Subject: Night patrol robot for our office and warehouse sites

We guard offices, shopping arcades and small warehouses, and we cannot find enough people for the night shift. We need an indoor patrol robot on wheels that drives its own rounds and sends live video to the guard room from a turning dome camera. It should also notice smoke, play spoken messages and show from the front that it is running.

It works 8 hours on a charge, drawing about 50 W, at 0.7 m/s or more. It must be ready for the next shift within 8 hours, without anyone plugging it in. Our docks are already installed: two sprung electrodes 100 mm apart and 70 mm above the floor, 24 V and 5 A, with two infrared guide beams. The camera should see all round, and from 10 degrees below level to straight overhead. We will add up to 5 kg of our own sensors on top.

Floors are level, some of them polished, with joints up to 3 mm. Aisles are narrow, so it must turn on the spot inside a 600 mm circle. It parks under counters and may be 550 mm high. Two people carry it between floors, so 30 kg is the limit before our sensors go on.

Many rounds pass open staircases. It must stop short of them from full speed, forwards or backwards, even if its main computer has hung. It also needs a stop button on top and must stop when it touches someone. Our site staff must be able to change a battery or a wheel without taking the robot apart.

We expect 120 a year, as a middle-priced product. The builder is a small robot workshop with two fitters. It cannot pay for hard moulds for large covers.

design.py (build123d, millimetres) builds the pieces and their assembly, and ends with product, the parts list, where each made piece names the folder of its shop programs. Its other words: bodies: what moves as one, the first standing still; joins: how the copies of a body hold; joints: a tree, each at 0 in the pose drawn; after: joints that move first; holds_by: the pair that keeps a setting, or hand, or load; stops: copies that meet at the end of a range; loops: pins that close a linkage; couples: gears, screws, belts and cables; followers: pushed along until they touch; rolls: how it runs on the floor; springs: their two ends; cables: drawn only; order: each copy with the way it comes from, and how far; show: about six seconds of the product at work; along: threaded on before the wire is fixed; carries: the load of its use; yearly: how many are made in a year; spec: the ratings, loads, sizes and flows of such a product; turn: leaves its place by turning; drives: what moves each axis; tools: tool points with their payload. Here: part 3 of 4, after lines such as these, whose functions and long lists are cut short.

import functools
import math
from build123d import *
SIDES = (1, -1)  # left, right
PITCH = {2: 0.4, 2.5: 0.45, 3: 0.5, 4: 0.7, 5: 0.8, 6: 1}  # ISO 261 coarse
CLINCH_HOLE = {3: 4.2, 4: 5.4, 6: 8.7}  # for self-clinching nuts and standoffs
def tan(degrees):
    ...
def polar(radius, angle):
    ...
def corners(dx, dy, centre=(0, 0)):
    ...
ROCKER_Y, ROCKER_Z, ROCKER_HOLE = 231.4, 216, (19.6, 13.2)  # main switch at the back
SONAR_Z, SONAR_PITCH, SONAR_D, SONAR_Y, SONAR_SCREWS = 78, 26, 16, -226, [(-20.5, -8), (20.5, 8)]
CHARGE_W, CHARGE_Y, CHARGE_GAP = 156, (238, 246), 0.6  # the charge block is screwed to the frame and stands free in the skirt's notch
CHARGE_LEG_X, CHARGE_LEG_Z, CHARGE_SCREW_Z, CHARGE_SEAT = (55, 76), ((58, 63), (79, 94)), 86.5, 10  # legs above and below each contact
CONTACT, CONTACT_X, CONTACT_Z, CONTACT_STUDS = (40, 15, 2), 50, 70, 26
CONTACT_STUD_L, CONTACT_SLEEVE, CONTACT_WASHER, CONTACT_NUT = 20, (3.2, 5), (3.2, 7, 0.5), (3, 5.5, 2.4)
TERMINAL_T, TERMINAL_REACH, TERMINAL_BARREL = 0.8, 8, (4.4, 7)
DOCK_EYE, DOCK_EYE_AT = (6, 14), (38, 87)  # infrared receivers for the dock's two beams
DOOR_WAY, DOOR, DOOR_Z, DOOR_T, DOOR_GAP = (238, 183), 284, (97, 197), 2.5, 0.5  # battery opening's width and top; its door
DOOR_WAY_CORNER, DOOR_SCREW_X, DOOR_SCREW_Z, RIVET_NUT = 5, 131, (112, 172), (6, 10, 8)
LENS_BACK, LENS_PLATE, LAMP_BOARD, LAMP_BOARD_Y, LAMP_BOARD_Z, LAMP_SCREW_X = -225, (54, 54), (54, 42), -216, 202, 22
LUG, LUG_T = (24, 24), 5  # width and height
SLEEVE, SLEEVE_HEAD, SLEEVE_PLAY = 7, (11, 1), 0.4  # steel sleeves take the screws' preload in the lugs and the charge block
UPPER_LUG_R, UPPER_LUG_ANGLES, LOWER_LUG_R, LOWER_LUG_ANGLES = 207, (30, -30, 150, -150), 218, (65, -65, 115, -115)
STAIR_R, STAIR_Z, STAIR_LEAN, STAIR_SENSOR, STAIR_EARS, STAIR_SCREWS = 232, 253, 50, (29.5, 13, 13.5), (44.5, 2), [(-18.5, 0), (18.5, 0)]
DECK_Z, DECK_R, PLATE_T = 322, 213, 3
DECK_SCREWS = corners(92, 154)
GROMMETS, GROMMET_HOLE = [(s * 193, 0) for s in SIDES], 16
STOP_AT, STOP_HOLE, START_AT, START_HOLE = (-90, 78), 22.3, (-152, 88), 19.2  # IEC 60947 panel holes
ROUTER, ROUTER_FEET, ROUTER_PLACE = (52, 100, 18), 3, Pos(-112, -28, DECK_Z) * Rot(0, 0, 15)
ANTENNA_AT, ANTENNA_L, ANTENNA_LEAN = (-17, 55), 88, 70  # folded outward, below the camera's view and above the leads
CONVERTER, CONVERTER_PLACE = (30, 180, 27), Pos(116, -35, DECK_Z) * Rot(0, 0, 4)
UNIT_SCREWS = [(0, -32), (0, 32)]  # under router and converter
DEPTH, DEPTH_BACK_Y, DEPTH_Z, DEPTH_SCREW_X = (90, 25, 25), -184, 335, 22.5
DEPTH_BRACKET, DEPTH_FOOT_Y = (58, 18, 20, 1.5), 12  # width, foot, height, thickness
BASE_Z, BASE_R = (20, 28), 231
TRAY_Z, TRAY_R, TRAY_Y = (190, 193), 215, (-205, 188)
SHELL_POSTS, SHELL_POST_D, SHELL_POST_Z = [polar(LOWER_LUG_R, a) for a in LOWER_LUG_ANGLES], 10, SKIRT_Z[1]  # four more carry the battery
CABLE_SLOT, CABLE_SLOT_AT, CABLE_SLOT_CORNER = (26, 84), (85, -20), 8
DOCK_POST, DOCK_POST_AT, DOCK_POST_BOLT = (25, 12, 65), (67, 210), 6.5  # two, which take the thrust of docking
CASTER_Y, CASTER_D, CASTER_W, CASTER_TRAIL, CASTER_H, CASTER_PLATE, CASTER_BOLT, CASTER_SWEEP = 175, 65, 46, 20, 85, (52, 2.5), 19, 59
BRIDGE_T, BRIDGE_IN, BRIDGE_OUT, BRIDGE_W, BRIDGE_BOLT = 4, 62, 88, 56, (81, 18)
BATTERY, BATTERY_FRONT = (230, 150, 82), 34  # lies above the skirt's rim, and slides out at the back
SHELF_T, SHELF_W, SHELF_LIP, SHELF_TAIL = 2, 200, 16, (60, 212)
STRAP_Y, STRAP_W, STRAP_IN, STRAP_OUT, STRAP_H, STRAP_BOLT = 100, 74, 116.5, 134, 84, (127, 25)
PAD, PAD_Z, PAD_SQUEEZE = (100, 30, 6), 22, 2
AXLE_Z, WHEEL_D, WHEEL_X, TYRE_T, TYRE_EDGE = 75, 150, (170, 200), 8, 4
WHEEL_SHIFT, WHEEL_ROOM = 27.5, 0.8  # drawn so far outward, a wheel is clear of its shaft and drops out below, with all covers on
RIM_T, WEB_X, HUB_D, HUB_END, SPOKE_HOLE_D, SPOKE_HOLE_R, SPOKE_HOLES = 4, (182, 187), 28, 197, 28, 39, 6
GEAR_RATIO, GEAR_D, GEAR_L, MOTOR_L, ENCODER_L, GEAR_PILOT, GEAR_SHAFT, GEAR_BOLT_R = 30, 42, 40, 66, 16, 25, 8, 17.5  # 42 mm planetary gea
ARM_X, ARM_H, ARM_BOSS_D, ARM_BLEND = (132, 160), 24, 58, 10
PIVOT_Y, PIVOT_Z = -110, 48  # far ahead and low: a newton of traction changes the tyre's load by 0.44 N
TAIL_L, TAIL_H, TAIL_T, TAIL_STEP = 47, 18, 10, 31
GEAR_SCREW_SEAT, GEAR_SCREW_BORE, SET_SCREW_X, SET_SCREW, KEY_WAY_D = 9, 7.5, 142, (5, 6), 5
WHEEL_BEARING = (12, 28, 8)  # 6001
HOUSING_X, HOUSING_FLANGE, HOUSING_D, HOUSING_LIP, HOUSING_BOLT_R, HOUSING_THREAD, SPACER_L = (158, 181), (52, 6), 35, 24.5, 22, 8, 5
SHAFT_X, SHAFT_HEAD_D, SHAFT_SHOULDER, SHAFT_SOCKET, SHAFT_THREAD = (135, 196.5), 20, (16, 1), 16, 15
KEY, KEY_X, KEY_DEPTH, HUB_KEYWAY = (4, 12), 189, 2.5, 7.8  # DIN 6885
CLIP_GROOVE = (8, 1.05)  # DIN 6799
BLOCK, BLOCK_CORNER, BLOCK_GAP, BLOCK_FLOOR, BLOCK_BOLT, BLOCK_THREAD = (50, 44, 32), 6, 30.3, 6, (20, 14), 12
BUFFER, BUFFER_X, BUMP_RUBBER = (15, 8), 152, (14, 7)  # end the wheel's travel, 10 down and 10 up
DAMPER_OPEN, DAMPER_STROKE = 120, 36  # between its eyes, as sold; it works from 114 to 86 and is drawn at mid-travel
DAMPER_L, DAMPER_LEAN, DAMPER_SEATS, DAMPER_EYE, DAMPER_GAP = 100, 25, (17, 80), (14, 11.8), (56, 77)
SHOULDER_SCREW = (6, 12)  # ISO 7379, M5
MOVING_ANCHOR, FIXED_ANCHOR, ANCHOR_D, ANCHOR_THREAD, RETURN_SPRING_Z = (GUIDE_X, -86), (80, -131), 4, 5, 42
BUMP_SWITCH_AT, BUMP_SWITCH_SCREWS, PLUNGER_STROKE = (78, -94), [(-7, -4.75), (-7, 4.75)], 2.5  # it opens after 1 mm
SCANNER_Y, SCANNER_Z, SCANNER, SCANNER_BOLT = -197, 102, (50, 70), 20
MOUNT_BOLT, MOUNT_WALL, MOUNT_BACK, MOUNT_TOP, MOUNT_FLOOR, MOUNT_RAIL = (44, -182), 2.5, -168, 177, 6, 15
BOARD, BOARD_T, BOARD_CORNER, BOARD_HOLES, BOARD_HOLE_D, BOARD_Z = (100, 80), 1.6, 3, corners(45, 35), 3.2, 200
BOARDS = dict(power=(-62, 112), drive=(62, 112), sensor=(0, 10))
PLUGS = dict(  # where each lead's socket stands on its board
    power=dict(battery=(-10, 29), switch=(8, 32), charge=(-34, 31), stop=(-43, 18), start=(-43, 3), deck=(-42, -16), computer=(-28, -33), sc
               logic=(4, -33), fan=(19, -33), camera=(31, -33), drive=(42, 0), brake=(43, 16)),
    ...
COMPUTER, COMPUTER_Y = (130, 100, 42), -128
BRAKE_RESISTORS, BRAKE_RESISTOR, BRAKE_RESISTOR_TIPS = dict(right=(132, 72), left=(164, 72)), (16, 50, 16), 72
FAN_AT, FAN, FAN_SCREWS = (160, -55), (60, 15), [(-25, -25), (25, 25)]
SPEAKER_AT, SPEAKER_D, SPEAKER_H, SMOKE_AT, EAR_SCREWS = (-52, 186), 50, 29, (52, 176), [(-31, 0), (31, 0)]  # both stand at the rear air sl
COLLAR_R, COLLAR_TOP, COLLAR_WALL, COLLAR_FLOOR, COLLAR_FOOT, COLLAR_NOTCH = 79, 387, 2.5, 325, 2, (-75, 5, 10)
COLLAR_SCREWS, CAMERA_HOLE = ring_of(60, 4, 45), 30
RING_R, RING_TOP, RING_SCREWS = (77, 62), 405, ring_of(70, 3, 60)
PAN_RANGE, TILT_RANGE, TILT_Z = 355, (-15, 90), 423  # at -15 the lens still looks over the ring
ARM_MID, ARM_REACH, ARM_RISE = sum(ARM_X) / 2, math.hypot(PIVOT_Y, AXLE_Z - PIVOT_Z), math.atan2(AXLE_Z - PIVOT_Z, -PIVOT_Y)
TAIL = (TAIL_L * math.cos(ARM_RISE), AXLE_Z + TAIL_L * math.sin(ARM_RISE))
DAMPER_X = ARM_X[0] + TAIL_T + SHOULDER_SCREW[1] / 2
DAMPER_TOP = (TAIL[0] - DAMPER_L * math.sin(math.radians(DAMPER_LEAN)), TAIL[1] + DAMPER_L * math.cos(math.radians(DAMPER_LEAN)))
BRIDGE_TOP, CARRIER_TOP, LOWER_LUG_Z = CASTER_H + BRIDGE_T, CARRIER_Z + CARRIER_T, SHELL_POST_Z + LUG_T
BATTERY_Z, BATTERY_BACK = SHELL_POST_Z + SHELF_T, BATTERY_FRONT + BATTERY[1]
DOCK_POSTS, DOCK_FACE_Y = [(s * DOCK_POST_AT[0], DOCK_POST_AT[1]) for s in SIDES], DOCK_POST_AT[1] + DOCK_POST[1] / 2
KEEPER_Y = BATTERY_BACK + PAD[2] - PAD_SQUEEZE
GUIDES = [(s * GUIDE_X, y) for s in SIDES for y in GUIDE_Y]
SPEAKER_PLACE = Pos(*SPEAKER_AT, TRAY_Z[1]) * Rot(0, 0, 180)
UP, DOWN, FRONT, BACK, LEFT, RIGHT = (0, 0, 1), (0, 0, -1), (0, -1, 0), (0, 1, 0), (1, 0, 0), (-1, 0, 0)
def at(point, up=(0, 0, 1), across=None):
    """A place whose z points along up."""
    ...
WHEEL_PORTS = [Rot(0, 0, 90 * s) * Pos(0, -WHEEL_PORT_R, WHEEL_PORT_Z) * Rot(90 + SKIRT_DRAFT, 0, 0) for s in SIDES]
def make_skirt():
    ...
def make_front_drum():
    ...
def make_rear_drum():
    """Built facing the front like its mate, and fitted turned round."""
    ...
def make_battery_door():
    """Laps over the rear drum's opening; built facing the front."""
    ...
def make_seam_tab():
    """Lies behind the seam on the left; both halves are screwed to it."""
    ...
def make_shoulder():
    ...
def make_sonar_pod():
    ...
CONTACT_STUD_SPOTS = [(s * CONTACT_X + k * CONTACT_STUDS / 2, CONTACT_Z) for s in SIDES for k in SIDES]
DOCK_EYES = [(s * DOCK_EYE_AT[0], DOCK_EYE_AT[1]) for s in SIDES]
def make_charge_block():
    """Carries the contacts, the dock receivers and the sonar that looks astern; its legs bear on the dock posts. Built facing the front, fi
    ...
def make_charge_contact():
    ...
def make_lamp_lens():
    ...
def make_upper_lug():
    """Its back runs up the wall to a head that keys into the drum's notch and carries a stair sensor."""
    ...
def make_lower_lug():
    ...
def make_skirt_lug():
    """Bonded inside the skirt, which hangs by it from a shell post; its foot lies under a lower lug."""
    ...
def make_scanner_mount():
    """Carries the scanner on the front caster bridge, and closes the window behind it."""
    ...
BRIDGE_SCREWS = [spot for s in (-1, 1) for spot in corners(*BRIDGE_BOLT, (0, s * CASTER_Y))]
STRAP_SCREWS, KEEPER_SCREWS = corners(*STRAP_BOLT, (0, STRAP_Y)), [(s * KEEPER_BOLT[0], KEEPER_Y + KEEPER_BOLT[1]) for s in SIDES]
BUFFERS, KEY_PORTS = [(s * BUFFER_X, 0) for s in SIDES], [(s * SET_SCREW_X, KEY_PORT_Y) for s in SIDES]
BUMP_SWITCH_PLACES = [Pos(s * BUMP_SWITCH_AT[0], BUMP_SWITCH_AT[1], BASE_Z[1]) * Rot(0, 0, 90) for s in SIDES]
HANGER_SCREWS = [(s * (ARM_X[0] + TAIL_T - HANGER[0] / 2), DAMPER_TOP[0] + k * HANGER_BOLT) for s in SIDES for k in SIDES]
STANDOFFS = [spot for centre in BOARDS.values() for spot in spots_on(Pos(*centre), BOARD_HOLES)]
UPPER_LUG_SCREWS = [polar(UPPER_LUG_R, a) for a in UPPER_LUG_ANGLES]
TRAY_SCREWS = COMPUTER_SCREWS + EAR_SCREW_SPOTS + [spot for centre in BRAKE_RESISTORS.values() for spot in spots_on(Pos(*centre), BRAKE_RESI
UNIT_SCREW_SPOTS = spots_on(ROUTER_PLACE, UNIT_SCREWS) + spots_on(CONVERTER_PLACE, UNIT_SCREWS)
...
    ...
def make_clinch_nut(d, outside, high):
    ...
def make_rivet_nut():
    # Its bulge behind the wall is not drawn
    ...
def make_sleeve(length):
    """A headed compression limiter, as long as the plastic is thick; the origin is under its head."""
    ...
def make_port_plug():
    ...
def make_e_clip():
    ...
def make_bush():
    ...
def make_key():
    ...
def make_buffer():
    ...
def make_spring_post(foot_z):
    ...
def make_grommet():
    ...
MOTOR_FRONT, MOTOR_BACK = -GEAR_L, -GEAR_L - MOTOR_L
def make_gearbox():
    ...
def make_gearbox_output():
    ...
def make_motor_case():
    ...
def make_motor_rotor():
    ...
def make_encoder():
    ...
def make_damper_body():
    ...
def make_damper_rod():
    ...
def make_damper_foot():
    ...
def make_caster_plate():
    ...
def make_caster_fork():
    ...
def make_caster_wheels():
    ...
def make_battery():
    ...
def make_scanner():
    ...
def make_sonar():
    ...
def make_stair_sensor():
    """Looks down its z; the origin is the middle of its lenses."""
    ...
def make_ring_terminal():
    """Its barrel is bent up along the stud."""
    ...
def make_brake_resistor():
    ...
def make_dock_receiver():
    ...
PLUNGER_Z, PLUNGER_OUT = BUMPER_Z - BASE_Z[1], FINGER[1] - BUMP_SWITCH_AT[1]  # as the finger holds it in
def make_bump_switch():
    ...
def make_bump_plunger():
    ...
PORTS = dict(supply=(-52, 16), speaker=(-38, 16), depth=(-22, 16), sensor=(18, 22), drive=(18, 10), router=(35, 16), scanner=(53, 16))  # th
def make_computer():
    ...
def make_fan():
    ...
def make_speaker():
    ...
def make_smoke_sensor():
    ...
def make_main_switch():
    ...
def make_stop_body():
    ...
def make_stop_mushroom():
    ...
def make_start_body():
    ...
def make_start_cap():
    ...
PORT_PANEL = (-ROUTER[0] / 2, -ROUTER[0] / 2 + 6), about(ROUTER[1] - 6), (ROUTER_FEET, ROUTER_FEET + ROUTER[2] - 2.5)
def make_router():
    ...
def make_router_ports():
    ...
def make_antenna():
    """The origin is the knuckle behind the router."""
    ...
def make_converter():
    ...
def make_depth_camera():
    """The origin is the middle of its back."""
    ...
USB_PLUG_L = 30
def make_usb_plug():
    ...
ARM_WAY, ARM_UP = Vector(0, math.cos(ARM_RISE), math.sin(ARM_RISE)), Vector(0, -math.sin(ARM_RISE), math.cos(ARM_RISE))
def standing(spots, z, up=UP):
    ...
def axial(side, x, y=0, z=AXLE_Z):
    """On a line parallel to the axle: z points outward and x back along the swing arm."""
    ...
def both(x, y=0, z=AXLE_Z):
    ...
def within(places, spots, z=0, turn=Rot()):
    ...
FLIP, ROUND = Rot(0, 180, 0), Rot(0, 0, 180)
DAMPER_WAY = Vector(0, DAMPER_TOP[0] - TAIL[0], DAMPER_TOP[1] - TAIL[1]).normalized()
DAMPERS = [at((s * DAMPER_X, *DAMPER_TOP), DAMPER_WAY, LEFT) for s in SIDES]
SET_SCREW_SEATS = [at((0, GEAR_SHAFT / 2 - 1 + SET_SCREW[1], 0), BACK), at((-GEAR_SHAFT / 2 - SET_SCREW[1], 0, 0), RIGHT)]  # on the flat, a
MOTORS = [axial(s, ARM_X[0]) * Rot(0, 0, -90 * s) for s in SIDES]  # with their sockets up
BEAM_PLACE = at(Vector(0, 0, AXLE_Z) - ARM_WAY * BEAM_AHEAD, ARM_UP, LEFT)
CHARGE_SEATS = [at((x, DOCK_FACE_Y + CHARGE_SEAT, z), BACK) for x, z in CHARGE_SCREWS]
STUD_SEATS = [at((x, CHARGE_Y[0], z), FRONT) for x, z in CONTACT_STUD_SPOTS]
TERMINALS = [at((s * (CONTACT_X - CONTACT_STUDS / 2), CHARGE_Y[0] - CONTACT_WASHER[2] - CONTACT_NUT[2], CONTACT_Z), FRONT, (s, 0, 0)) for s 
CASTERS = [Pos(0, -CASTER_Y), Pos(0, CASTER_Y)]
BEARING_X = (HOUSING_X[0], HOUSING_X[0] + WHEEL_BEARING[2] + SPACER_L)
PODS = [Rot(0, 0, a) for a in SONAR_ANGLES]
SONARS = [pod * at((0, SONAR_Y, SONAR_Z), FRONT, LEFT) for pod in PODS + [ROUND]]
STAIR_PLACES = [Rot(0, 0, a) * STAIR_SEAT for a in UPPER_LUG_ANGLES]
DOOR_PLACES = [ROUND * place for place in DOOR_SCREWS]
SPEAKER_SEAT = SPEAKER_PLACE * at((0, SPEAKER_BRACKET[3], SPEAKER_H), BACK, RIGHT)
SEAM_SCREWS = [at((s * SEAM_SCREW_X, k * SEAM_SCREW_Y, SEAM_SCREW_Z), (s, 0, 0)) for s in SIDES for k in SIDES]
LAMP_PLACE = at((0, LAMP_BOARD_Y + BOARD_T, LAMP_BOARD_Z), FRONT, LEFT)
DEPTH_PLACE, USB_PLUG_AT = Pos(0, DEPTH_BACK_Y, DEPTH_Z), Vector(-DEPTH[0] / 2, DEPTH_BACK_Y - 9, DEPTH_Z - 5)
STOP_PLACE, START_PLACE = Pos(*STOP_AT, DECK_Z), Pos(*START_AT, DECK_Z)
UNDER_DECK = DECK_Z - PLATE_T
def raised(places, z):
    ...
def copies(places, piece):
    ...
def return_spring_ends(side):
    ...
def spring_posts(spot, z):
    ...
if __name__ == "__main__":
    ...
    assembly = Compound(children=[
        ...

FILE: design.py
        *copies(standing(BUFFERS, BASE_Z[1]), make_buffer()),  # Buffer
        *copies(both(ARM_MID + BLOCK[0] / 2, PIVOT_Y, PIVOT_Z), make_pivot_pin()),  # Pivot pin
        *copies(both(ARM_MID + BLOCK[0] / 2 + PIN_GROOVE_Z - CLIP_GROOVE[1] + 0.03, PIVOT_Y, PIVOT_Z), make_e_clip()),  # Pin clip
        *copies(both(ARM_X[0]), make_swing_arm()),  # Swing arm
        BEAM_PLACE * make_cross_beam(),  # Cross beam-1
        *copies(within(both(ARM_X[1]), BEAM_SCREWS), make_cap_screw(6, 40)),  # Beam screw
        *copies([place for s in SIDES for place in (axial(s, ARM_X[1], PIVOT_Y, PIVOT_Z), axial(s, ARM_X[0], PIVOT_Y, PIVOT_Z) * FLIP)], make_bush()),  # Bush
        *copies(both(ARM_X[0]), make_gearbox()),  # Gearbox
        *copies(both(ARM_X[0]), make_gearbox_output()),  # Gearbox output
        *copies(MOTORS, make_motor_case()),  # Motor case
        *copies(both(ARM_X[0]), make_motor_rotor()),  # Motor rotor
        *copies(MOTORS, make_encoder()),  # Encoder
        *copies(within(both(ARM_X[0]), GEAR_SCREWS, GEAR_SCREW_SEAT), make_cap_screw(4, 16)),  # Gearbox screw
        *copies(both(HOUSING_X[0]), make_bearing_housing()),  # Bearing housing
        *copies(within(both(HOUSING_X[0]), HOUSING_SCREWS, HOUSING_FLANGE[1]), make_cap_screw(4, 12)),  # Housing screw
        *copies([axial(s, x) for s in SIDES for x in BEARING_X], make_bearing_ring(WHEEL_BEARING, True)),  # Wheel bearing outer
        *copies([axial(s, x) for s in SIDES for x in BEARING_X], make_bearing_ring(WHEEL_BEARING, False)),  # Wheel bearing inner
        *copies(both(BEARING_X[0] + WHEEL_BEARING[2]), make_outer_spacer()),  # Outer spacer
        *copies(both(BEARING_X[0] + WHEEL_BEARING[2]), make_inner_spacer()),  # Inner spacer
        *copies(both(SHAFT_X[0]), make_wheel_shaft()),  # Wheel shaft
        *copies([place * seat for place in both(SET_SCREW_X) for seat in SET_SCREW_SEATS], make_set_screw(*SET_SCREW)),  # Shaft set screw
        *copies(both(WEB_X[0] - 3), make_ring(12.1, 17, (0, 3))),  # Wheel spacer
        *copies(within(both(KEY_X), [(WHEEL_BEARING[0] / 2 - KEY_DEPTH, 0)]), make_key()),  # Key
        *copies(both(WHEEL_X[0]), make_wheel_hub()),  # Wheel hub
        *copies(both(WHEEL_X[0]), make_tyre()),  # Tyre
        *copies(both(HUB_END), make_ring(5.3, 20, (0, 2))),  # Wheel washer
        *copies(both(HUB_END + 2), make_cap_screw(5, 16)),  # Wheel screw
        *copies(DAMPERS, make_damper_body()),  # Damper body
        *copies(DAMPERS, make_damper_rod()),  # Damper rod
        *copies(DAMPERS, make_damper_foot()),  # Damper foot
        *copies(within(DAMPERS, [(0, 0)], -DAMPER_GAP[1]), make_ring(4, BUMP_RUBBER[0], (0, BUMP_RUBBER[1]))),  # Bump rubber
        *copies(within(DAMPERS, [(0, 0)], -DAMPER_SEATS[1]), make_damper_spring()),  # Damper spring
        *copies(both(DAMPER_X + SHOULDER_SCREW[1] / 2, *TAIL), make_shoulder_screw()),  # Lower damper pin
        *copies(both(DAMPER_X + SHOULDER_SCREW[1] / 2, *DAMPER_TOP), make_shoulder_screw()),  # Upper damper pin
        *copies([Pos(s * (ARM_X[0] + TAIL_T), *DAMPER_TOP) * Rot(0, 0, 90 - 90 * s) for s in SIDES], make_damper_hanger()),  # Damper hanger
        *copies(standing(HANGER_SCREWS, TRAY_Z[1]), make_button_screw(4, 10)),  # Hanger screw

        *copies(within(CASTERS, [(0, 0)], BASE_Z[1]), make_caster_bridge()),  # Caster bridge
        *copies(standing(BRIDGE_SCREWS, BASE_Z[1] + BRIDGE_T), make_button_screw(5, 10)),  # Bridge screw
        *copies(CASTERS, make_caster_plate()),  # Caster plate
        *copies(CASTERS, make_caster_fork()),  # Caster fork
        *copies(within(CASTERS, [(0, CASTER_TRAIL)], CASTER_D / 2), make_caster_wheels()),  # Caster wheels
        *copies(within(CASTERS, corners(CASTER_BOLT, CASTER_BOLT), BRIDGE_TOP), make_button_screw(5, 14)),  # Caster screw
        *copies(within(CASTERS, corners(CASTER_BOLT, CASTER_BOLT), CASTER_H - CASTER_PLATE[1], FLIP), make_lock_nut()),  # Caster nut

        Location() * make_bumper_carrier(),  # Bumper carrier-1
        Location() * make_bumper_rubber(),  # Bumper rubber-1
        *copies(standing(GUIDES, BASE_Z[1]), make_bumper_disc()),  # Bumper disc
        *copies(standing(GUIDES, BASE_Z[1] + GUIDE_H, DOWN), make_bumper_post()),  # Bumper post
        *copies(standing(GUIDES, BASE_Z[1] + GUIDE_H), make_button_screw(5, 16)),  # Guide screw
        *copies(spring_posts(FIXED_ANCHOR, BASE_Z[1]), make_spring_post(BASE_Z[1])),  # Fixed spring post
        *copies(spring_posts(MOVING_ANCHOR, CARRIER_TOP), make_spring_post(CARRIER_TOP)),  # Moving spring post
        *copies([at(*return_spring_ends(s)[::2]) for s in SIDES], make_bumper_spring()),  # Bumper spring
        *copies(BUMP_SWITCH_PLACES, make_bump_switch()),  # Bump switch
        *copies(BUMP_SWITCH_PLACES, make_bump_plunger()),  # Bump plunger
        *copies(within(BUMP_SWITCH_PLACES, BUMP_SWITCH_SCREWS, 6.4), make_cap_screw(2, 10)),  # Switch screw

        Pos(0, 0, SHELL_POST_Z) * make_battery_tray(),  # Battery tray-1
        Pos(0, STRAP_Y, BATTERY_Z) * make_battery_strap(),  # Battery strap-1
        *copies(standing(STRAP_SCREWS, BATTERY_Z + SHELF_T), make_button_screw(4, 10)),  # Strap screw
        Pos(0, BATTERY_FRONT + BATTERY[1] / 2, BATTERY_Z) * make_battery(),  # Battery-1
        Pos(0, KEEPER_Y, BATTERY_Z) * make_battery_keeper(),  # Battery keeper-1
        at((0, KEEPER_Y, BATTERY_Z + PAD_Z), FRONT, LEFT) * make_battery_pad(),  # Battery pad-1
        *copies(standing(KEEPER_SCREWS, SHELL_POST_Z, DOWN), make_clinch_nut(4, 7.9, 2)),  # Keeper nut
        *copies(standing(KEEPER_SCREWS, BATTERY_Z + SHELF_T), make_button_screw(4, 6)),  # Keeper screw
        Location() * make_scanner_mount(),  # Scanner mount-1
        Pos(0, SCANNER_Y, SCANNER_Z) * make_scanner(),  # Scanner-1
        *copies(standing(corners(SCANNER_BOLT, SCANNER_BOLT, (0, SCANNER_Y)), SCANNER_Z - MOUNT_FLOOR, DOWN), make_button_screw(3, 12)),  # Scanner screw
        *copies(within(CASTERS[:1], MOUNT_SCREWS, BRIDGE_TOP + MOUNT_RAIL), make_button_screw(4, 20)),  # Mount screw
        *copies(STAIR_PLACES, make_stair_sensor()),  # Stair sensor
        *copies(within(STAIR_PLACES, STAIR_SCREWS, STAIR_SENSOR[2]), make_tapping_screw(2.9, 9.5)),  # Stair screw

        *copies(standing(STANDOFFS, TRAY_Z[0]), make_ring(3, CLINCH_HOLE[3], (0, BOARD_Z - TRAY_Z[0]))),  # Standoff
        Pos(*BOARDS["power"], BOARD_Z) * make_power_board(),  # Power board-1
        Pos(*BOARDS["drive"], BOARD_Z) * make_drive_board(),  # Drive board-1
        Pos(*BOARDS["sensor"], BOARD_Z) * make_sensor_board(),  # Sensor board-1
        *copies(standing(STANDOFFS, BOARD_Z + BOARD_T), make_button_screw(3, 6)),  # Board screw
        Pos(0, COMPUTER_Y, TRAY_Z[1]) * make_computer(),  # Computer-1
        SPEAKER_PLACE * make_speaker_bracket(),  # Speaker bracket-1
        SPEAKER_SEAT * make_speaker(),  # Speaker-1
        *copies(within([SPEAKER_SEAT], EAR_SCREWS, 2), make_button_screw(3, 5)),  # Speaker screw
        Pos(*SMOKE_AT, TRAY_Z[1]) * make_smoke_sensor(),  # Smoke sensor-1
        *copies([Pos(x, y, TRAY_Z[1]) for x, y in BRAKE_RESISTORS.values()], make_brake_resistor()),  # Brake resistor
        *copies(standing(TRAY_SCREWS, TRAY_Z[1] + 2), make_button_screw(3, 5)),  # Tray screw
        Pos(*FAN_AT, TRAY_Z[1]) * make_fan(),  # Fan-1
        *copies(within([Pos(*FAN_AT)], FAN_SCREWS, TRAY_Z[1] + FAN[1]), make_cap_screw(3, 18)),  # Fan screw

        Location() * make_skirt(),  # Skirt-1
        *copies([Rot(0, 0, a) for a in LOWER_LUG_ANGLES], make_skirt_lug()),  # Skirt lug
        *copies(WHEEL_PORTS, make_port_plug()),  # Port plug
        *copies(PODS, make_sonar_pod()),  # Sonar pod
        *copies(SONARS, make_sonar()),  # Sonar
        *copies(within(SONARS, SONAR_SCREWS, -BOARD_T, FLIP), make_tapping_screw(2.2, 6.5)),  # Sonar screw
        ROUND * make_charge_block(),  # Charge block-1
        *copies(CHARGE_SEATS, make_sleeve(CHARGE_SEAT)),  # Charge block sleeve
        *copies(raised(CHARGE_SEATS, SLEEVE_HEAD[1]), make_button_screw(4, 20)),  # Charge block screw
        *copies([at((s * CONTACT_X, CHARGE_Y[1], CONTACT_Z), BACK, RIGHT) for s in SIDES], make_charge_contact()),  # Charge contact
        *copies([at((x, CHARGE_Y[1] + CONTACT[2], z), FRONT) for x, z in CONTACT_STUD_SPOTS], make_ring(0, 3, (0, CONTACT_STUD_L))),  # Contact stud
        *copies(STUD_SEATS, make_ring(*CONTACT_SLEEVE, (CHARGE_Y[0] - CHARGE_Y[1], 0))),  # Contact sleeve
        *copies(STUD_SEATS, make_ring(*CONTACT_WASHER[:2], (0, CONTACT_WASHER[2]))),  # Contact washer
        *copies(raised(STUD_SEATS, CONTACT_WASHER[2]), make_nut(*CONTACT_NUT)),  # Contact nut
        *copies(TERMINALS, make_ring_terminal()),  # Ring terminal
        *copies(raised(TERMINALS, TERMINAL_T), make_ring(*CONTACT_WASHER[:2], (0, CONTACT_WASHER[2]))),  # Terminal washer
        *copies(raised(TERMINALS, TERMINAL_T + CONTACT_WASHER[2]), make_nut(*CONTACT_NUT)),  # Terminal nut

        *copies([at((x, CHARGE_Y[1] - 2, z), BACK) for x, z in DOCK_EYES], make_dock_receiver()),  # Dock receiver
        Location() * make_front_drum(),  # Front drum-1
        ROUND * make_rear_drum(),  # Rear drum-1
        *copies([Location(), ROUND], make_seam_tab()),  # Seam tab
        *copies(SEAM_SCREWS, make_tapping_screw(2.9, 9.5)),  # Seam screw
        *copies(DOOR_PLACES, make_rivet_nut()),  # Door nut
        ROUND * make_battery_door(),  # Battery door-1
        *copies(within(DOOR_PLACES, [(0, 0)], DOOR_GAP + DOOR_T), make_button_screw(4, 12)),  # Door screw
        *copies([Rot(0, 0, a) for a in UPPER_LUG_ANGLES], make_upper_lug()),  # Upper lug
        *copies([Rot(0, 0, a) for a in LOWER_LUG_ANGLES], make_lower_lug()),  # Lower lug
        *copies(standing(UPPER_LUG_SCREWS, TRAY_Z[1] + LUG_T), make_sleeve(LUG_T)),  # Upper lug sleeve
        *copies(standing(SHELL_POSTS, LOWER_LUG_Z + LUG_T), make_sleeve(2 * LUG_T)),  # Lower lug sleeve
        *copies(standing(UPPER_LUG_SCREWS, TRAY_Z[1] + LUG_T + SLEEVE_HEAD[1]), make_button_screw(4, 12)),  # Upper lug screw
        *copies(standing(SHELL_POSTS, LOWER_LUG_Z + LUG_T + SLEEVE_HEAD[1]), make_button_screw(4, 20)),  # Lower lug screw
        Location() * make_lamp_lens(),  # Lamp lens-1
        LAMP_PLACE * make_lamp_board(),  # Lamp board-1
        *copies(within([LAMP_PLACE], LAMP_BOARD_HOLES, 0, FLIP), make_tapping_screw(2.2, 6.5)),  # Lamp screw
        at((0, ROCKER_Y, ROCKER_Z), BACK, RIGHT) * make_main_switch(),  # Main switch-1
        Location() * make_shoulder(),  # Shoulder-1

        Location() * make_deck(),  # Deck-1
        *copies(standing(DECK_SCREWS, DECK_Z), make_button_screw(6, 14)),  # Deck screw
        *copies(standing(GROMMETS, DECK_Z), make_grommet()),  # Grommet
        STOP_PLACE * make_stop_body(),  # Stop body-1
        STOP_PLACE * make_stop_mushroom(),  # Stop mushroom-1
        at((*STOP_AT, UNDER_DECK), DOWN) * make_nut(22, 27, 5),  # Stop nut-1
        START_PLACE * make_start_body(),  # Start body-1
        START_PLACE * make_start_cap(),  # Start cap-1
        at((*START_AT, UNDER_DECK), DOWN) * make_nut(19, 22, 3),  # Start nut-1
        ROUTER_PLACE * make_router(),  # Router-1
        ROUTER_PLACE * make_router_ports(),  # Router ports-1
        ROUTER_PLACE * Pos(*ANTENNA_AT, ROUTER_FEET + ROUTER[2] / 2) * Rot(0, -ANTENNA_LEAN, 0) * make_antenna(),  # Antenna-1
        CONVERTER_PLACE * make_converter(),  # Converter-1
        *copies(standing(UNIT_SCREW_SPOTS, UNDER_DECK, DOWN), make_button_screw(3, 8)),  # Unit screw
        Pos(0, DEPTH_BACK_Y, DECK_Z) * make_depth_bracket(),  # Depth bracket-1
        DEPTH_PLACE * make_depth_camera(),  # Depth camera-1
        at(USB_PLUG_AT, RIGHT) * make_usb_plug(),  # USB plug-1
        *copies([at((s * DEPTH_SCREW_X, DEPTH_BACK_Y + DEPTH_BRACKET[3], DEPTH_Z), BACK) for s in SIDES], make_button_screw(3, 5)),  # Depth screw
        *copies(standing(DEPTH_FOOT_SCREWS, DECK_Z + DEPTH_BRACKET[3]), make_button_screw(3, 5)),  # Bracket screw

        Location() * make_collar(),  # Collar-1
        *copies(standing(COLLAR_SCREWS, UNDER_DECK, DOWN), make_button_screw(4, 8)),  # Collar screw
        Location() * make_dome_ring(),  # Dome ring-1
        Location() * make_dome(),  # Dome-1
        *copies(standing(RING_SCREWS, RING_SCREW_Z), make_button_screw(3, 8)),  # Ring screw
        Location() * make_yoke(),  # Yoke-1
        Pos(0, 0, TILT_Z) * make_zoom_block(),  # Zoom block-1
        Location() * make_shroud(),  # Shroud-1
    ])


# Wiring

def lead(d, finish, *way):
    """A cable along straight runs with rounded corners. A point lies on the frame, or is (body, point)."""
    bodies = [p[0] if isinstance(p[0], str) else "frame" for p in way]
    points = [Vector(*(p[1] if isinstance(p[0], str) else p)) for p in way]
    runs = [b - a for a, b in zip(points, points[1:])]
    through = [(bodies[0], points[0], runs[0])]
    for k, (before, after) in enumerate(zip(runs, runs[1:]), 1):
        room = min(before.length * (0.95 if k == 1 else 0.48), after.length * (0.95 if k == len(runs) - 1 else 0.48))
        back = min(room, 5 * d * tan(before.get_angle(after) / 2) + d)
        through += [(bodies[k], points[k] - before.normalized() * back, before), (bodies[k], points[k] + after.normalized() * back, after)]
    through.append((bodies[-1], points[-1], runs[-1]))
    return {"d": d, "finish": finish + " plastic", "through": [[body, [round(v, 2) for v in p], [round(v, 3) for v in run.normalized()]] for body, p, run in through]}


def on(body, *points):
    return [(body, p) for p in points]


def into(board, plug, z):
    """Down from the height z into a socket."""
    x, y = (a + b for a, b in zip(BOARDS[board], PLUGS[board][plug]))
    return [(x, y, z), (x, y, BOARD_Z + BOARD_T + 3)]


def out_of(board, plug, z):
    return into(board, plug, z)[::-1]


def port(name, run=USB_PLUG_L + 12):
    """Straight into a socket of the computer, with room for the plug and a bend."""
    (x, high), back = PORTS[name], COMPUTER_Y + COMPUTER[1] / 2 - 2
    return [(x, back + run, TRAY_Z[1] + high), (x, back, TRAY_Z[1] + high)]


def down_to_port(name, z, run=USB_PLUG_L + 12):
    x, y, _ = port(name, run)[0]
    return [(x, y, z), *port(name, run)]


def out_of_usb(board, way, z):
    """Level out of a controller's socket for the length of a plug, then up to the height z."""
    mouth = Vector(*BOARDS[board], BOARD_Z + 8) + Vector(*PLUGS[board]["usb"]) + Vector(way) * 4
    bend = mouth + Vector(way) * (USB_PLUG_L + 10)
    return [tuple(mouth), tuple(bend), (bend.X, bend.Y, z)]


def slack(z, *spots):
    """A level loop under the deck. It lets the deck be lifted 200 mm, and a hand reach the plugs."""
    return [(x, y, z) for x, y in spots]


def rise(side, lane, y, z):
    """Up through a side slot of the tray, in its inner (-1) or outer (1) lane."""
    x = side * (CABLE_SLOT_AT[0] + 6 * lane)
    return [(x, y, TRAY_Z[0] - 28), (x, y, z)]


def placed(place, *points):
    return [tuple((place * Pos(*p)).position) for p in points]


BESIDE_BATTERY = STRAP_IN + 5.5  # leads from the back run here, out of the battery's way


def beside_battery(side, y, low, high):
    """Up beside the battery at y, and forward past it."""
    return [(side * BESIDE_BATTERY, y, low), (side * BESIDE_BATTERY, y, high), (side * BESIDE_BATTERY, 12, high)]


def round_dock_post(side, z):
    """Outward behind a dock post, between the charge block's legs, and forward beside it."""
    behind, beside = DOCK_FACE_Y + 4, DOCK_POST_AT[0] + DOCK_POST[0] / 2 + 7
    return [(side * (CHARGE_LEG_X[0] - 10), behind, z), (side * beside, behind, z), (side * beside, DOCK_FACE_Y - 22, z)]


def charge_lead(s, colour):
    """Both go up through the right slot, so that they pass it with their one plug on."""
    barrel, z = placed(TERMINALS[s < 0], (TERMINAL_REACH, 0, TERMINAL_BARREL[1]))[0], CONTACT_Z + 1.5 * (s - 1)
    across = [(barrel[0], DOCK_FACE_Y - 3, CONTACT_Z), (-20, DOCK_FACE_Y - 3, CONTACT_Z)] if s > 0 else []
    return lead(2.5, colour, barrel, *across, *round_dock_post(-1, z), *beside_battery(-1, 166 + 1.5 * s, z - 8, 126 - 1.5 * s), *rise(-1, -1, 4 + 1.5 * s, 236 + 1.5 * s),
                *into("power", "charge", 236 + 1.5 * s))


def dock_lead(s):
    """Both go up through the left slot, so that they pass it with their one plug on."""
    (x, high), z = DOCK_EYES[s < 0], CONTACT_Z + 3 - 2 * s
    across = [(x, DOCK_FACE_Y - 3, high), (20, DOCK_FACE_Y - 3, high)] if s < 0 else [(x, DOCK_FACE_Y + 4, high)]
    return lead(2, "white", (x, CHARGE_Y[1] - 2 - DOCK_EYE[1], high), *across, *round_dock_post(1, z), *beside_battery(1, 163 + 1.2 * s, z - 10, 134 - 1.2 * s),
                *rise(1, -1, -8 + 1.2 * s, 222 + 1.2 * s), *into("sensor", "dock", 222 + 1.2 * s))


def resistor_leads(name, z):
    (x, y), high = BRAKE_RESISTORS[name], TRAY_Z[1] + BRAKE_RESISTOR[2] / 2
    tip = lambda s, beyond: y + s * (BRAKE_RESISTOR_TIPS / 2 + beyond)
    return [lead(2, "brown", (x, tip(s, 0), high), (x, tip(s, 9), high), (x, tip(s, 9), z), *placed(Pos(0, 1.5 * s), *into("drive", name + "_resistor", z))) for s in SIDES]


def side_leads(s, name):
    k = s < 0
    above = lambda z, *reach: on("axle", *placed(MOTORS[k], *[(-r, 0, z) for r in reach]))
    stair = lambda place, plug, z: lead(2, "yellow", *placed(place, (0, 0, STAIR_SENSOR[2] + 4), (0, 0, STAIR_SENSOR[2] + 20)), *into("sensor", plug, z))
    return [
        lead(4, "red", *above(MOTOR_BACK + 6, 24, 50), (s * 56, -92, 116), *rise(s, 1, -54, 258), *into("drive", name + "_motor", 258)),
        lead(3, "grey", *above(MOTOR_BACK - 8, 22, 74), (s * 36, -96, 146), *rise(s, -1, -54, 250), *into("drive", name + "_encoder", 250)),
        lead(3, "blue", *placed(SONARS[k], (0, 0, -8), (0, 0, -26)), (s * 78, -180, 112), (s * 91, -90, 140), *rise(s, 1, -42, 232), *into("sensor", name + "_sonar", 232)),
        lead(3, "blue", *placed(SONARS[2 + k], (0, 0, -8), (0, 0, -28)), *beside_battery(s, 172, 82, 142), *rise(s, 1, 14, 232), *into("sensor", name + "_rear_sonar", 232)),
        stair(STAIR_PLACES[k], name + "_stair", 244), stair(STAIR_PLACES[2 + k], name + "_rear_stair", 244),
        dock_lead(s),
        lead(2, "green", *placed(BUMP_SWITCH_PLACES[k], (-10, 0, PLUNGER_Z), (-20, 0, PLUNGER_Z), (-20, 0, 80)), (s * 84, -40, 128), *rise(s, 1, -26, 238),
             *into("sensor", name + "_bump", 238))]


def over_deck(*spots):
    return placed(ROUTER_PLACE, *[(x, y, ROUTER_FEET + 8) for x, y in spots])


def through_grommet(x, y, z):
    return [(GROMMETS[1][0] + x, y, height) for height in (DECK_Z + 20, DECK_Z - 16, z)]


CORES = ((1, "red"), (-1, "black"))  # plus and minus
BATTERY_OUT = (BATTERY_BACK + 8, BATTERY_Z + BATTERY[2] - 20)
POWER_LEADS = [
    *[lead(3.5, colour, *placed(Pos(2 * s, 0, 2 * s), (-70, *BATTERY_OUT), (-70, 208, BATTERY_OUT[1]), (-17, 204, 172), (-17, 198, 256)), *into("power", "battery", 256 + 2 * s))
      for s, colour in CORES],
    *[lead(3.5, "red", (4 * s, ROCKER_Y - 17, ROCKER_Z), (4 * s, 166 - 3 * s, ROCKER_Z), (4 * s, 160 - 3 * s, 240), *into("power", "switch", 240)) for s in SIDES],
    *[charge_lead(s, colour) for s, colour in CORES],
    *resistor_leads("right", 226), *resistor_leads("left", 232),
    lead(2, "yellow", *out_of("power", "brake", 220), *into("drive", "brake", 220)),
    lead(4, "red", *out_of("power", "drive", 228), *into("drive", "supply", 228)),
    lead(3, "red", *out_of("power", "computer", 240), (-60, 20, 244), *down_to_port("supply", 244)),
    lead(3, "red", *out_of("power", "logic", 226), *into("sensor", "supply", 226)),
    lead(3, "red", (-7, SCANNER_Y + SCANNER[0] / 2, SCANNER_Z + 14), (-7, -135, SCANNER_Z + 14), (-60, -30, 135), *rise(-1, -1, -20, 230), *into("power", "scanner", 230)),
    lead(1.5, "red", (FAN_AT[0], FAN_AT[1] + FAN[0] / 2, TRAY_Z[1] + 8), (FAN_AT[0], -10, TRAY_Z[1] + 8), (130, 55, 244), *into("power", "fan", 244)),
    lead(3, "yellow", (*STOP_AT, DECK_Z - 40), *slack(268, STOP_AT, (60, 70), (60, 110)), *into("power", "stop", 268)),
    lead(3, "green", (*START_AT, DECK_Z - 30), *slack(263, START_AT, (-150, -70), (-112, -70)), *into("power", "start", 263)),
    lead(3, "black", (0, 0, DECK_Z), *slack(298, (0, 0), (130, -40), (140, 0)), *into("power", "camera", 298)),
    lead(4, "black", *placed(CONVERTER_PLACE, (CONVERTER[0] / 2, 28, 12), (35, 28, 12)), (GROMMETS[0][0], 0, DECK_Z + 14),
         *slack(276, GROMMETS[0], (110, -120), (40, -110), (20, 30), (-104, 40)), *into("power", "deck", 276)),
    lead(3, "black", *placed(CONVERTER_PLACE, (0, CONVERTER[1] / 2 - 0.6, 6), (0, CONVERTER[1] / 2 + 25, 3)), (40, 108, DECK_Z + 2), (-38, 90, DECK_Z + 2), (-74, 54, DECK_Z + 3),
         *placed(ROUTER_PLACE, (16, 70, 7), (16, ROUTER[1] / 2, 9)))]
SIGNAL_LEADS = [
    *side_leads(1, "left"), *side_leads(-1, "right"),
    lead(3, "blue", *placed(SONARS[4], (0, 0, -8), (0, 0, -18)), *round_dock_post(-1, CONTACT_Z + 4), *beside_battery(-1, 179, 62, 150), *rise(-1, -1, -32, 216),
         *into("sensor", "back_sonar", 216)),
    lead(2, "orange", *out_of("sensor", "run", 218), *into("drive", "run", 218)),
    lead(2, "white", (SMOKE_AT[0], SMOKE_AT[1], TRAY_Z[1] + 24), (*SMOKE_AT, 234), *into("sensor", "smoke", 234)),
    *[lead(1.5, colour, *placed(LAMP_PLACE * Pos(s, 0), (*PLUGS["lamp"]["supply"], 4), (PLUGS["lamp"]["supply"][0], 44, 4)),
           *placed(Pos(s, 0), *into("sensor", "lamp", LAMP_BOARD_Z + 44))) for s, colour in CORES],
    lead(2, "white", *placed(SPEAKER_SEAT, (0, 0, 22), (0, 0, 30)), (-48, 146, 248), *down_to_port("speaker", 248, 24)),
    lead(3.5, "black", *out_of_usb("sensor", FRONT, 252), *down_to_port("sensor", 252, 38)),
    lead(3.5, "black", *out_of_usb("drive", LEFT, 240), *down_to_port("drive", 240, 46)),
    lead(4, "grey", (7, SCANNER_Y + SCANNER[0] / 2, SCANNER_Z + 14), (7, -135, SCANNER_Z + 14), (60, -30, 135), *rise(1, -1, -20, 245), *down_to_port("scanner", 245)),
    lead(4, "black", tuple(USB_PLUG_AT + Vector(-USB_PLUG_L, 0, 0)), (-92, USB_PLUG_AT.Y + 2, DECK_Z + 6), (-108, -135, DECK_Z + 3), (-134, -84, DECK_Z + 3),
         (-152, -24, DECK_Z + 4), *through_grommet(0, -2.3, 283), *slack(283, (-110, -128), (-22, -160)), *down_to_port("depth", 283)),
    lead(4, "black", *over_deck((PORT_PANEL[0][0] + 4, 30), (-60, 30)), *through_grommet(0, 2.3, 290), *slack(290, (-60, 40), (70, 130), (110, 90)), *down_to_port("router", 290)),
    lead(3, "white", (*polar(COLLAR_R - COLLAR_WALL, COLLAR_NOTCH[0]), DECK_Z + 6), *placed(ROUTER_PLACE, (ROUTER[0] / 2 + 5, -2, 6)),
         *over_deck((ROUTER[0] / 2 + 5, -60), (-62, -60), (-62, -32), (PORT_PANEL[0][0] + 4, -32)))]


# Pieces, bodies and the order of assembly

def made(material, finish, *names):
    return {name: {"folder": name.lower().replace(" ", "_"), "material": material, "finish": finish} for name in names}


def standard(part, *names, **more):
    return {name: {"bought": part, **more} for name in names}


def unit(part, finish, material, grams, threads=()):
    return {"bought": part, "finish": finish, "material": material, "grams": grams, **({"threads": list(threads)} if threads else {})}


def thread(d, start, end, male=False, pitch=None):
    return {"male": male, "d": d, "pitch": pitch or PITCH[d], "from": list(start), "to": list(end)}


def tapped(d, spots, start, end):
    return [thread(d, (x, y, start), (x, y, end)) for x, y in spots]


def n(name, *numbers):
    """Copies by their numbers."""
    return [f"{name}-{k}" for k in numbers or (1,)]


def every(name, count):
    return n(name, *range(1, count + 1))


def share(name, k, each):
    """The k-th lot of copies, of so many each."""
    return n(name, *range((k - 1) * each + 1, k * each + 1))


def put(names, way, travel, **more):
    return {"put": names, "from": [round(v, 4) for v in way], "travel": travel, **more}


def built(name, steps, way, travel):
    return [{"group": name, "steps": steps}, put(["@" + name], way, travel)]


def start(names):
    return {"put": names}


AL, SHEET_AL, STEEL, TURNING_STEEL, NYLON = "aluminium 6061-T6", "aluminium 5052-H32", "steel DC01", "free-cutting steel 11SMnPb30", "PA12"
SKIRT_GREY, SHOULDER_GREY = "#414349", "#686b72"
GEARMOTOR = "planetary gearbox 30:1 on a 24 V 40 W 3000 rpm motor with 16-line encoder"
DAMPER, CASTER = f"oil damper {DAMPER_OPEN} mm between eyes when open, stroke {DAMPER_STROKE}", "twin-wheel swivel castor 65 mm, ball race, 40 kg"
CAMERA = "pan-tilt-zoom dome camera with stepper motors and end stops, 2 MP, 4x zoom, Ethernet, 12 V 10 W"
MICROSWITCH, STOP_UNIT, START_UNIT = "plunger microswitch 24 V 1 A", "emergency stop switch 22 mm, latching, NC, 24 V 5 A", "push button switch 19 mm, NO, 24 V 2 A"
ROUTER_UNIT = "wireless router 12 V 5 W"
SHOULDER_THREAD = [thread(5, (0, 0, -SHOULDER_SCREW[1]), (0, 0, -SHOULDER_SCREW[1] - 9.5), True)]

PIECES = {
    **made("ABS", SKIRT_GREY + " plastic", "Skirt"),
    **made("ABS", "white plastic", "Front drum", "Rear drum", "Battery door"),
    **made("ABS", SHOULDER_GREY + " plastic", "Shoulder"),
    **made("PETG", "#d2f7dc plastic", "Lamp lens"),
    **made(NYLON, SKIRT_GREY + " paint", "Sonar pod", "Charge block"),
    **made("ABS", "white plastic", "Upper lug", "Lower lug", "Skirt lug", "Seam tab"),
    **made(NYLON, "black plastic", "Scanner mount"),
    **made(SHEET_AL, "white paint", "Deck"),
    **made(SHEET_AL, "aluminium", "Tray", "Top plate"),
    **made(AL, "aluminium", "Base plate", "Lower post", "Upper post", "Shell post", "Pivot block", "Swing arm", "Bearing housing", "Outer spacer", "Wheel hub", "Damper hanger",
           "Cross beam", "Dock post"),
    **made(STEEL, "zinc steel", "Battery tray", "Battery strap", "Battery keeper", "Speaker bracket"),
    **made(STEEL, "blackened steel", "Depth bracket"),
    **made("mild steel S235", "zinc steel", "Caster bridge"),
    **made(AL, "black anodised aluminium", "Bumper carrier"),
    **made("steel C45", "blackened steel", "Wheel shaft", "Pivot pin"),
    **made(TURNING_STEEL, "blackened steel", "Inner spacer", "Bumper post"),
    **made("spring steel", "steel", "Damper spring", "Bumper spring"),
    **made("acetal (POM)", "white plastic", "Bumper disc"),
    **made("brass C260", "nickel", "Charge contact"),
    **made("rubber NBR", "black rubber", "Tyre"),
    **made("rubber EPDM", "black rubber", "Bumper rubber"),
    **made("foam", "black foam", "Battery pad"),
    **made("FR4", "green plastic", "Power board", "Drive board", "Sensor board", "Lamp board"),

    # Screws go into metal with medium threadlocker. Liquid cracks ABS, so those that pass plastic are bought with a dry nylon patch. Neither is a piece
    **standard("ISO10642 M5x20", "Dock post screw"),
    **standard("ISO10642 M5x16", "Post foot screw", "Block screw"),
    **standard("ISO10642 M4x14", "Shell post screw"),
    **standard("ROD M5x25", "Post stud"),
    **standard("ISO7380 M6x14", "Deck screw", finish="blackened steel"),
    **standard("ISO7380 M5x16", "Guide screw"),
    **standard("ISO7380 M5x14", "Caster screw"),
    **standard("ISO7380 M5x12", "Post head screw"),
    **standard("ISO7380 M5x10", "Bridge screw"),
    **standard("ISO7380 M4x20", "Mount screw", "Lower lug screw", "Charge block screw"),
    **standard("ISO7380 M4x12", "Door screw", "Upper lug screw"),
    **standard("ISO7380 M4x10", "Hanger screw", "Strap screw"),
    **standard("ISO7380 M4x8", "Collar screw"),
    **standard("ISO7380 M4x6", "Keeper screw"),
    **standard("ISO7380 M3x12", "Scanner screw"),
    **standard("ISO7380 M3x8", "Unit screw"),
    **standard("ISO7380 M3x6", "Board screw"),
    **standard("ISO7380 M3x5", "Tray screw", "Speaker screw"),
    **standard("ISO7380 M3x5", "Depth screw", "Bracket screw", finish="blackened steel"),
    **standard("ISO4762 M6x40", "Beam screw"),
    **standard("ISO4762 M5x16", "Wheel screw"),
    **standard("ISO4762 M4x16", "Gearbox screw"),
    **standard("ISO4762 M4x12", "Housing screw"),
    **standard("ISO4762 M3x18", "Fan screw"),
    **standard("ISO4762 M2x10", "Switch screw"),
    **standard("ISO4026 M5x6", "Shaft set screw"),
    **standard("TAPPING 2.9x9.5", "Stair screw", "Seam screw", finish="blackened steel"),
    **standard("TAPPING 2.2x6.5", "Sonar screw", "Lamp screw", finish="blackened steel"),
    **standard("ISO7040 M5", "Caster nut"),
    **standard("ISO4032 M3", "Contact nut", "Terminal nut"),
    **standard("ISO7089 M3", "Contact washer"),
    **standard("DIN137 M3", "Terminal washer"),
    **standard("CLINCH M6", "Deck nut"),
    **standard("CLINCH M4", "Lug nut", "Keeper nut"),
    **standard("STANDOFF M3x10", "Standoff"),
    **standard("STUD M3x20", "Contact stud"),
    **standard("DIN6799 8", "Pin clip"),
    **standard("ISO2338 4x14", "Block dowel"),
    **standard("BEARING 6001", "Wheel bearing outer", "Wheel bearing inner"),
    **{name: unit("shoulder screw ISO 7379 6 x 12, M5", "blackened steel", "steel", 7, SHOULDER_THREAD) for name in ("Lower damper pin", "Upper damper pin")},
    "Bush": unit("flanged plain bush 10 x 12 x 10", "#d8c98a plastic", "acetal (POM)", 1),
    "Key": unit("parallel key DIN 6885 A 4 x 4 x 12", "steel", "steel", 1.4),
    "Wheel spacer": unit("spacer ring 12 x 17 x 3", "steel", "steel", 3),
    "Wheel washer": unit("large washer 5.3 x 20 x 2", "zinc steel", "steel", 5),
    "Upper lug sleeve": unit("headed compression limiter M4, 7 x 5", "zinc steel", "steel", 1.5),
    **{name: unit("headed compression limiter M4, 7 x 10", "zinc steel", "steel", 2.4) for name in ("Lower lug sleeve", "Charge block sleeve")},
    "Contact sleeve": unit("brass spacer 3.2 x 5 x 8", "brass", "brass C360", 0.8),
    "Ring terminal": unit("crimp ring terminal M3, bent 90 deg, for 1.5 mm2, 19 A", "tin", "copper", 1),
    "Port plug": unit("snap-in blanking plug 20 for 3 mm sheet", SKIRT_GREY + " plastic", "PA6", 1),
    "Buffer": unit("rubber buffer 15 x 8 with M4 stud", "black rubber", "rubber", 4, [thread(4, (0, 0, 0), (0, 0, -6), True)]),
    "Bump rubber": unit("damper bump rubber 4 x 14 x 7", "black rubber", "rubber", 1),
    "Fixed spring post": unit("spring post M4 x 18", "zinc steel", "steel", 3, [thread(4, (0, 0, 0), (0, 0, -ANCHOR_THREAD), True)]),
    "Moving spring post": unit("spring post M4 x 11", "zinc steel", "steel", 2, [thread(4, (0, 0, 0), (0, 0, -ANCHOR_THREAD), True)]),
    "Door nut": unit("thin-head rivet nut M4 for 3 mm sheet", "zinc steel", "steel", 1, [thread(4, (0, 0, DOOR_GAP), (0, 0, -RIVET_NUT[1]))]),
    "Edge strip": unit("rubber edge strip for 3 mm sheet, 200 long", "black rubber", "rubber", 3),
    "Grommet": unit("slit rubber sleeve grommet 16 x 11 for 3 mm sheet", "black rubber", "rubber", 2),

    "Gearbox": unit(GEARMOTOR, "steel", "steel", 230, tapped(4, GEAR_SCREWS, 0, -9)),
    "Gearbox output": unit(GEARMOTOR, "steel", "steel", 110),
    "Motor case": unit(GEARMOTOR, "zinc steel", "steel", 230),
    "Motor rotor": unit(GEARMOTOR, "copper", "steel", 170),
    "Encoder": unit(GEARMOTOR, "black plastic", "ABS", 15),
    "Damper body": unit(DAMPER, "#b8322a paint", "aluminium", 30),
    "Damper rod": unit(DAMPER, "chrome", "steel", 8, [thread(4, (0, 0, -DAMPER_GAP[1]), (0, 0, -DAMPER_SEATS[1] - 8), True)]),
    "Damper foot": unit("damper eye M4 with spring seat", "black paint", "aluminium", 10, [thread(4, (0, 0, -DAMPER_GAP[1]), (0, 0, -DAMPER_SEATS[1] - 10))]),
    "Caster plate": unit(CASTER, "zinc steel", "steel", 90),
    "Caster fork": unit(CASTER, "zinc steel", "steel", 110),
    "Caster wheels": unit(CASTER, "grey rubber", "polyurethane", 130),

    "Battery": unit("LiFePO4 battery pack 24 V 20 Ah with protection board, thermistor and 15 A blade fuse", "#27508f plastic", "PVC", 5000),
    # The scoop leaves the scanner about 190 of its 270 degrees; the sonars watch the back.
    "Scanner": unit("laser scanner 270 deg 10 m, 12 V 4 W, Ethernet", "black plastic", "PC", 130, tapped(3, corners(SCANNER_BOLT, SCANNER_BOLT), 0, 7)),
    "Sonar": unit("ultrasonic sensor module, three-wire, 5 V 15 mA", "#202124 paint", "aluminium", 10),
    "Stair sensor": unit("infrared distance sensor 10 to 80 cm, 5 V 30 mA", "black plastic", "ABS", 4),
    "Dock receiver": unit("infrared receiver 38 kHz in a 6 mm sleeve, 5 V 1 mA", "black plastic", "ABS", 1),
    "Brake resistor": unit("wirewound resistor 4.7 ohm 50 W in aluminium housing", "gold anodised aluminium", "aluminium", 32),
    "Bump switch": unit(MICROSWITCH, "black plastic", "PBT-GF30", 2),
    "Bump plunger": unit(MICROSWITCH, "red plastic", "acetal (POM)", 0.1),
    "Computer": unit("fanless computer 12 V 15 W", "dark grey paint", "aluminium", 800),
    "Fan": unit("fan 12 V 1 W 60 x 15", "black plastic", "PBT-GF30", 35),  # blows down: room air enters at the rear slots, over the smoke sensor
    "Speaker": unit("loudspeaker 50 mm 4 ohm 3 W", "black plastic", "ABS", 60),
    "Smoke sensor": unit("optical smoke sensor 5 V 5 mA", "white plastic", "ABS", 25),
    "Main switch": unit("snap-in rocker switch 24 V 16 A", "black plastic", "PA6", 5),
    "Stop body": unit(STOP_UNIT, "light grey plastic", "PA6", 35, [thread(22, (0, 0, 0), (0, 0, -40), True, 1.5)]),
    "Stop mushroom": unit(STOP_UNIT, "#9c1c26 plastic", "PA6", 12),
    "Stop nut": unit("panel nut M22 x 1.5", "zinc steel", "steel", 8, [thread(22, (0, 0, 0), (0, 0, 5), pitch=1.5)]),
    "Start body": unit(START_UNIT, "stainless steel", "stainless steel 304", 18, [thread(19, (0, 0, 0), (0, 0, -30), True, 1)]),
    "Start cap": unit(START_UNIT, "#2f7a45 plastic", "PC", 3),
    "Start nut": unit("panel nut M19 x 1", "zinc steel", "steel", 3, [thread(19, (0, 0, 0), (0, 0, 3), pitch=1)]),
    "Router": unit(ROUTER_UNIT, "white plastic", "ABS", 110, tapped(3, UNIT_SCREWS, 0, 8)),
    "Router ports": unit(ROUTER_UNIT, "black plastic", "PBT-GF30", 20),
    "Antenna": unit(ROUTER_UNIT, "white plastic", "ABS", 10),
    "Converter": unit("DC-DC converter 24 V to 12 V 36 W", "aluminium", "aluminium", 260, tapped(3, UNIT_SCREWS, 0, 8)),
    "Depth camera": unit("stereo depth camera USB 5 V 3 W", "black plastic", "aluminium", 75,
                         [thread(3, (s * DEPTH_SCREW_X, 0, 0), (s * DEPTH_SCREW_X, -5, 0)) for s in SIDES]),
    "USB plug": unit("stereo depth camera USB 5 V 3 W", "black plastic", "PVC", 5),
    "Collar": unit(CAMERA, "white paint", "aluminium", 520, tapped(4, COLLAR_SCREWS, DECK_Z, DECK_Z + 8) + tapped(3, RING_SCREWS, COLLAR_TOP, COLLAR_TOP - 10)),
    "Dome ring": unit(CAMERA, "black paint", "PC", 40),
    "Dome": unit(CAMERA, "#17171c clear plastic", "PC", 50),
    "Ring screw": unit(CAMERA, "blackened steel", "steel", 0.6, [thread(3, (0, 0, 0), (0, 0, -8), True)]),
    "Yoke": unit(CAMERA, "black plastic", "PC", 190),
    "Shroud": unit(CAMERA, "black plastic", "ABS", 30),
    "Zoom block": unit(CAMERA, "black plastic", "PC", 110),
}


def swing_to(length):
    """How far the arm has swung up when the damper has this length."""
    reach, span = ARM_REACH + TAIL_L, math.hypot(DAMPER_TOP[0] - PIVOT_Y, DAMPER_TOP[1] - PIVOT_Z)
    opening = lambda side: math.acos((reach ** 2 + span ** 2 - side ** 2) / (2 * reach * span))
    return math.degrees(opening(DAMPER_L) - opening(length))


SWING = (round(math.degrees(math.asin((BASE_Z[1] + BUFFER[1] + ARM_BOSS_D / 2 - PIVOT_Z) / ARM_REACH) - ARM_RISE), 1),
         round(swing_to(DAMPER_L + DAMPER_GAP[0] - DAMPER_GAP[1] + BUMP_RUBBER[1]), 1))


def drive_side(k, s, name):
    """Bodies, joints, joins and assembly steps of one side of the sprung axle."""
    out, back = (s, 0, 0), (-s, 0, 0)
    one = lambda *pieces: [f"{piece}-{k}" for piece in pieces]
    hub = [s * sum(WHEEL_X) / 2, 0, AXLE_Z]
    top, eye = Vector(s * DAMPER_X, *DAMPER_TOP), [s * DAMPER_X, *TAIL]
    outer, inner, bushes, set_screws = (share(piece, k, 2) for piece in ("Wheel bearing outer", "Wheel bearing inner", "Bush", "Shaft set screw"))
    return dict(
        axle=one("Swing arm", "Gearbox", "Motor case", "Encoder", "Bearing housing", "Outer spacer", "Lower damper pin") + bushes + outer
        + share("Gearbox screw", k, 4) + share("Housing screw", k, 4) + share("Beam screw", k, 2),
        bodies={
            name + " wheel": one("Gearbox output", "Wheel shaft", "Inner spacer", "Wheel spacer", "Key", "Wheel hub", "Tyre", "Wheel washer", "Wheel screw") + inner + set_screws,
            name + " rotor": one("Motor rotor"),
            name + " damper": one("Damper body"),
            name + " damper rod": one("Damper rod", "Damper foot", "Bump rubber")},
        joints=[
            {"name": name + " wheel", "type": "hinge", "on": "axle", "moves": name + " wheel", "at": hub, "axis": LEFT},
            {"name": name + " rotor", "type": "hinge", "on": "axle", "moves": name + " rotor", "at": [s * (ARM_X[0] + MOTOR_FRONT), 0, AXLE_Z], "axis": LEFT},
            {"name": name + " damper swing", "type": "hinge", "on": "frame", "moves": name + " damper", "at": top, "axis": LEFT},
            {"name": name + " damper stroke", "type": "slide", "on": name + " damper", "moves": name + " damper rod", "at": top - DAMPER_WAY * 50, "axis": DAMPER_WAY,
             "range": [DAMPER_L - DAMPER_OPEN, DAMPER_L - DAMPER_OPEN + DAMPER_STROKE]}],
        stops=[{"joint": "suspension", "at": swing, "between": pair} for swing, pair in zip(SWING, (one("Swing arm", "Buffer"), one("Damper body", "Bump rubber")))],
        loops=[{"between": [name + " damper rod", "axle"], "at": eye, "axis": LEFT}],
        couples=[{"follows": name + " rotor", "drive": name + " wheel", "ratio": GEAR_RATIO, "between": one("Motor rotor", "Gearbox output"), "unit": True}],
        springs=[{"copy": f"Damper spring-{k}", "from": [name + " damper rod", top - DAMPER_WAY * DAMPER_SEATS[1]], "to": [name + " damper", top - DAMPER_WAY * DAMPER_SEATS[0]]}],
        drives=[{"joint": name + " wheel", "by": one("Motor case", "Motor rotor"), "rated": 2.8, "peak": 4.5, "speed": 600}],
        joins=[[*one("Tyre", "Wheel hub"), "overmould"], *[[bush, f"Swing arm-{k}", "press"] for bush in bushes],
               *[[ring, f"Bearing housing-{k}", "press"] for ring in outer], [*one("Pin clip", "Pivot pin"), "snap"], [*one("Bump rubber", "Damper rod"), "press"],
               [f"Port plug-{k}", "Skirt-1", "snap"]],
        order=built(name + " drive", [
            start(one("Swing arm")),
            put(bushes[:1], out, 15), put(bushes[1:], back, 15),
            put(one("Gearbox", "Gearbox output", "Motor case", "Motor rotor", "Encoder"), back, 25),
            put(share("Gearbox screw", k, 4), out, 40),
            *built(name + " hub", [
                start(one("Bearing housing")),
                put([outer[1], inner[1]], back, 40), put(one("Outer spacer"), back, 30), put(one("Inner spacer"), back, 30), put([outer[0], inner[0]], back, 15),
                put(one("Wheel shaft"), back, 60), put(set_screws[:1], ARM_UP * s, 10), put(set_screws[1:], -ARM_WAY, 10)], out, 30),
            put(share("Housing screw", k, 4), out, 45),  # the set screws are tightened after this, through the arm
            put(one("Pivot block"), DOWN, 40),
            put(one("Pivot pin"), out, 60), put(one("Pin clip"), -ARM_WAY, 25),
            *built(name + " strut", [
                start(one("Damper body", "Damper rod")), put(one("Bump rubber"), -DAMPER_WAY, 25), put(one("Damper spring"), -DAMPER_WAY, 80),
                put(one("Damper foot"), -DAMPER_WAY, 20)], out, 30),
            put(one("Lower damper pin"), out, 30),
            put(one("Wheel spacer"), out, 25), put(one("Key"), ARM_WAY, 20)], UP, 200),
        wheel_order=[
            {"group": name + " tyre", "steps": [start(one("Wheel hub")), {"put": one("Tyre"), "in_place": "poured"}]},  # pressed and cured on
            {"put": [f"@{name} tyre"], "path": [[s * WHEEL_SHIFT, 0, 0], [0, 0, -WHEEL_D]]},
            {"put": one("Wheel washer"), "path": [[s * 6, 0, 0], [0, 0, -AXLE_Z]]},
            put(one("Wheel screw"), out, 70), put(one("Port plug"), Plane(WHEEL_PORTS[k - 1]).z_dir, 12)])
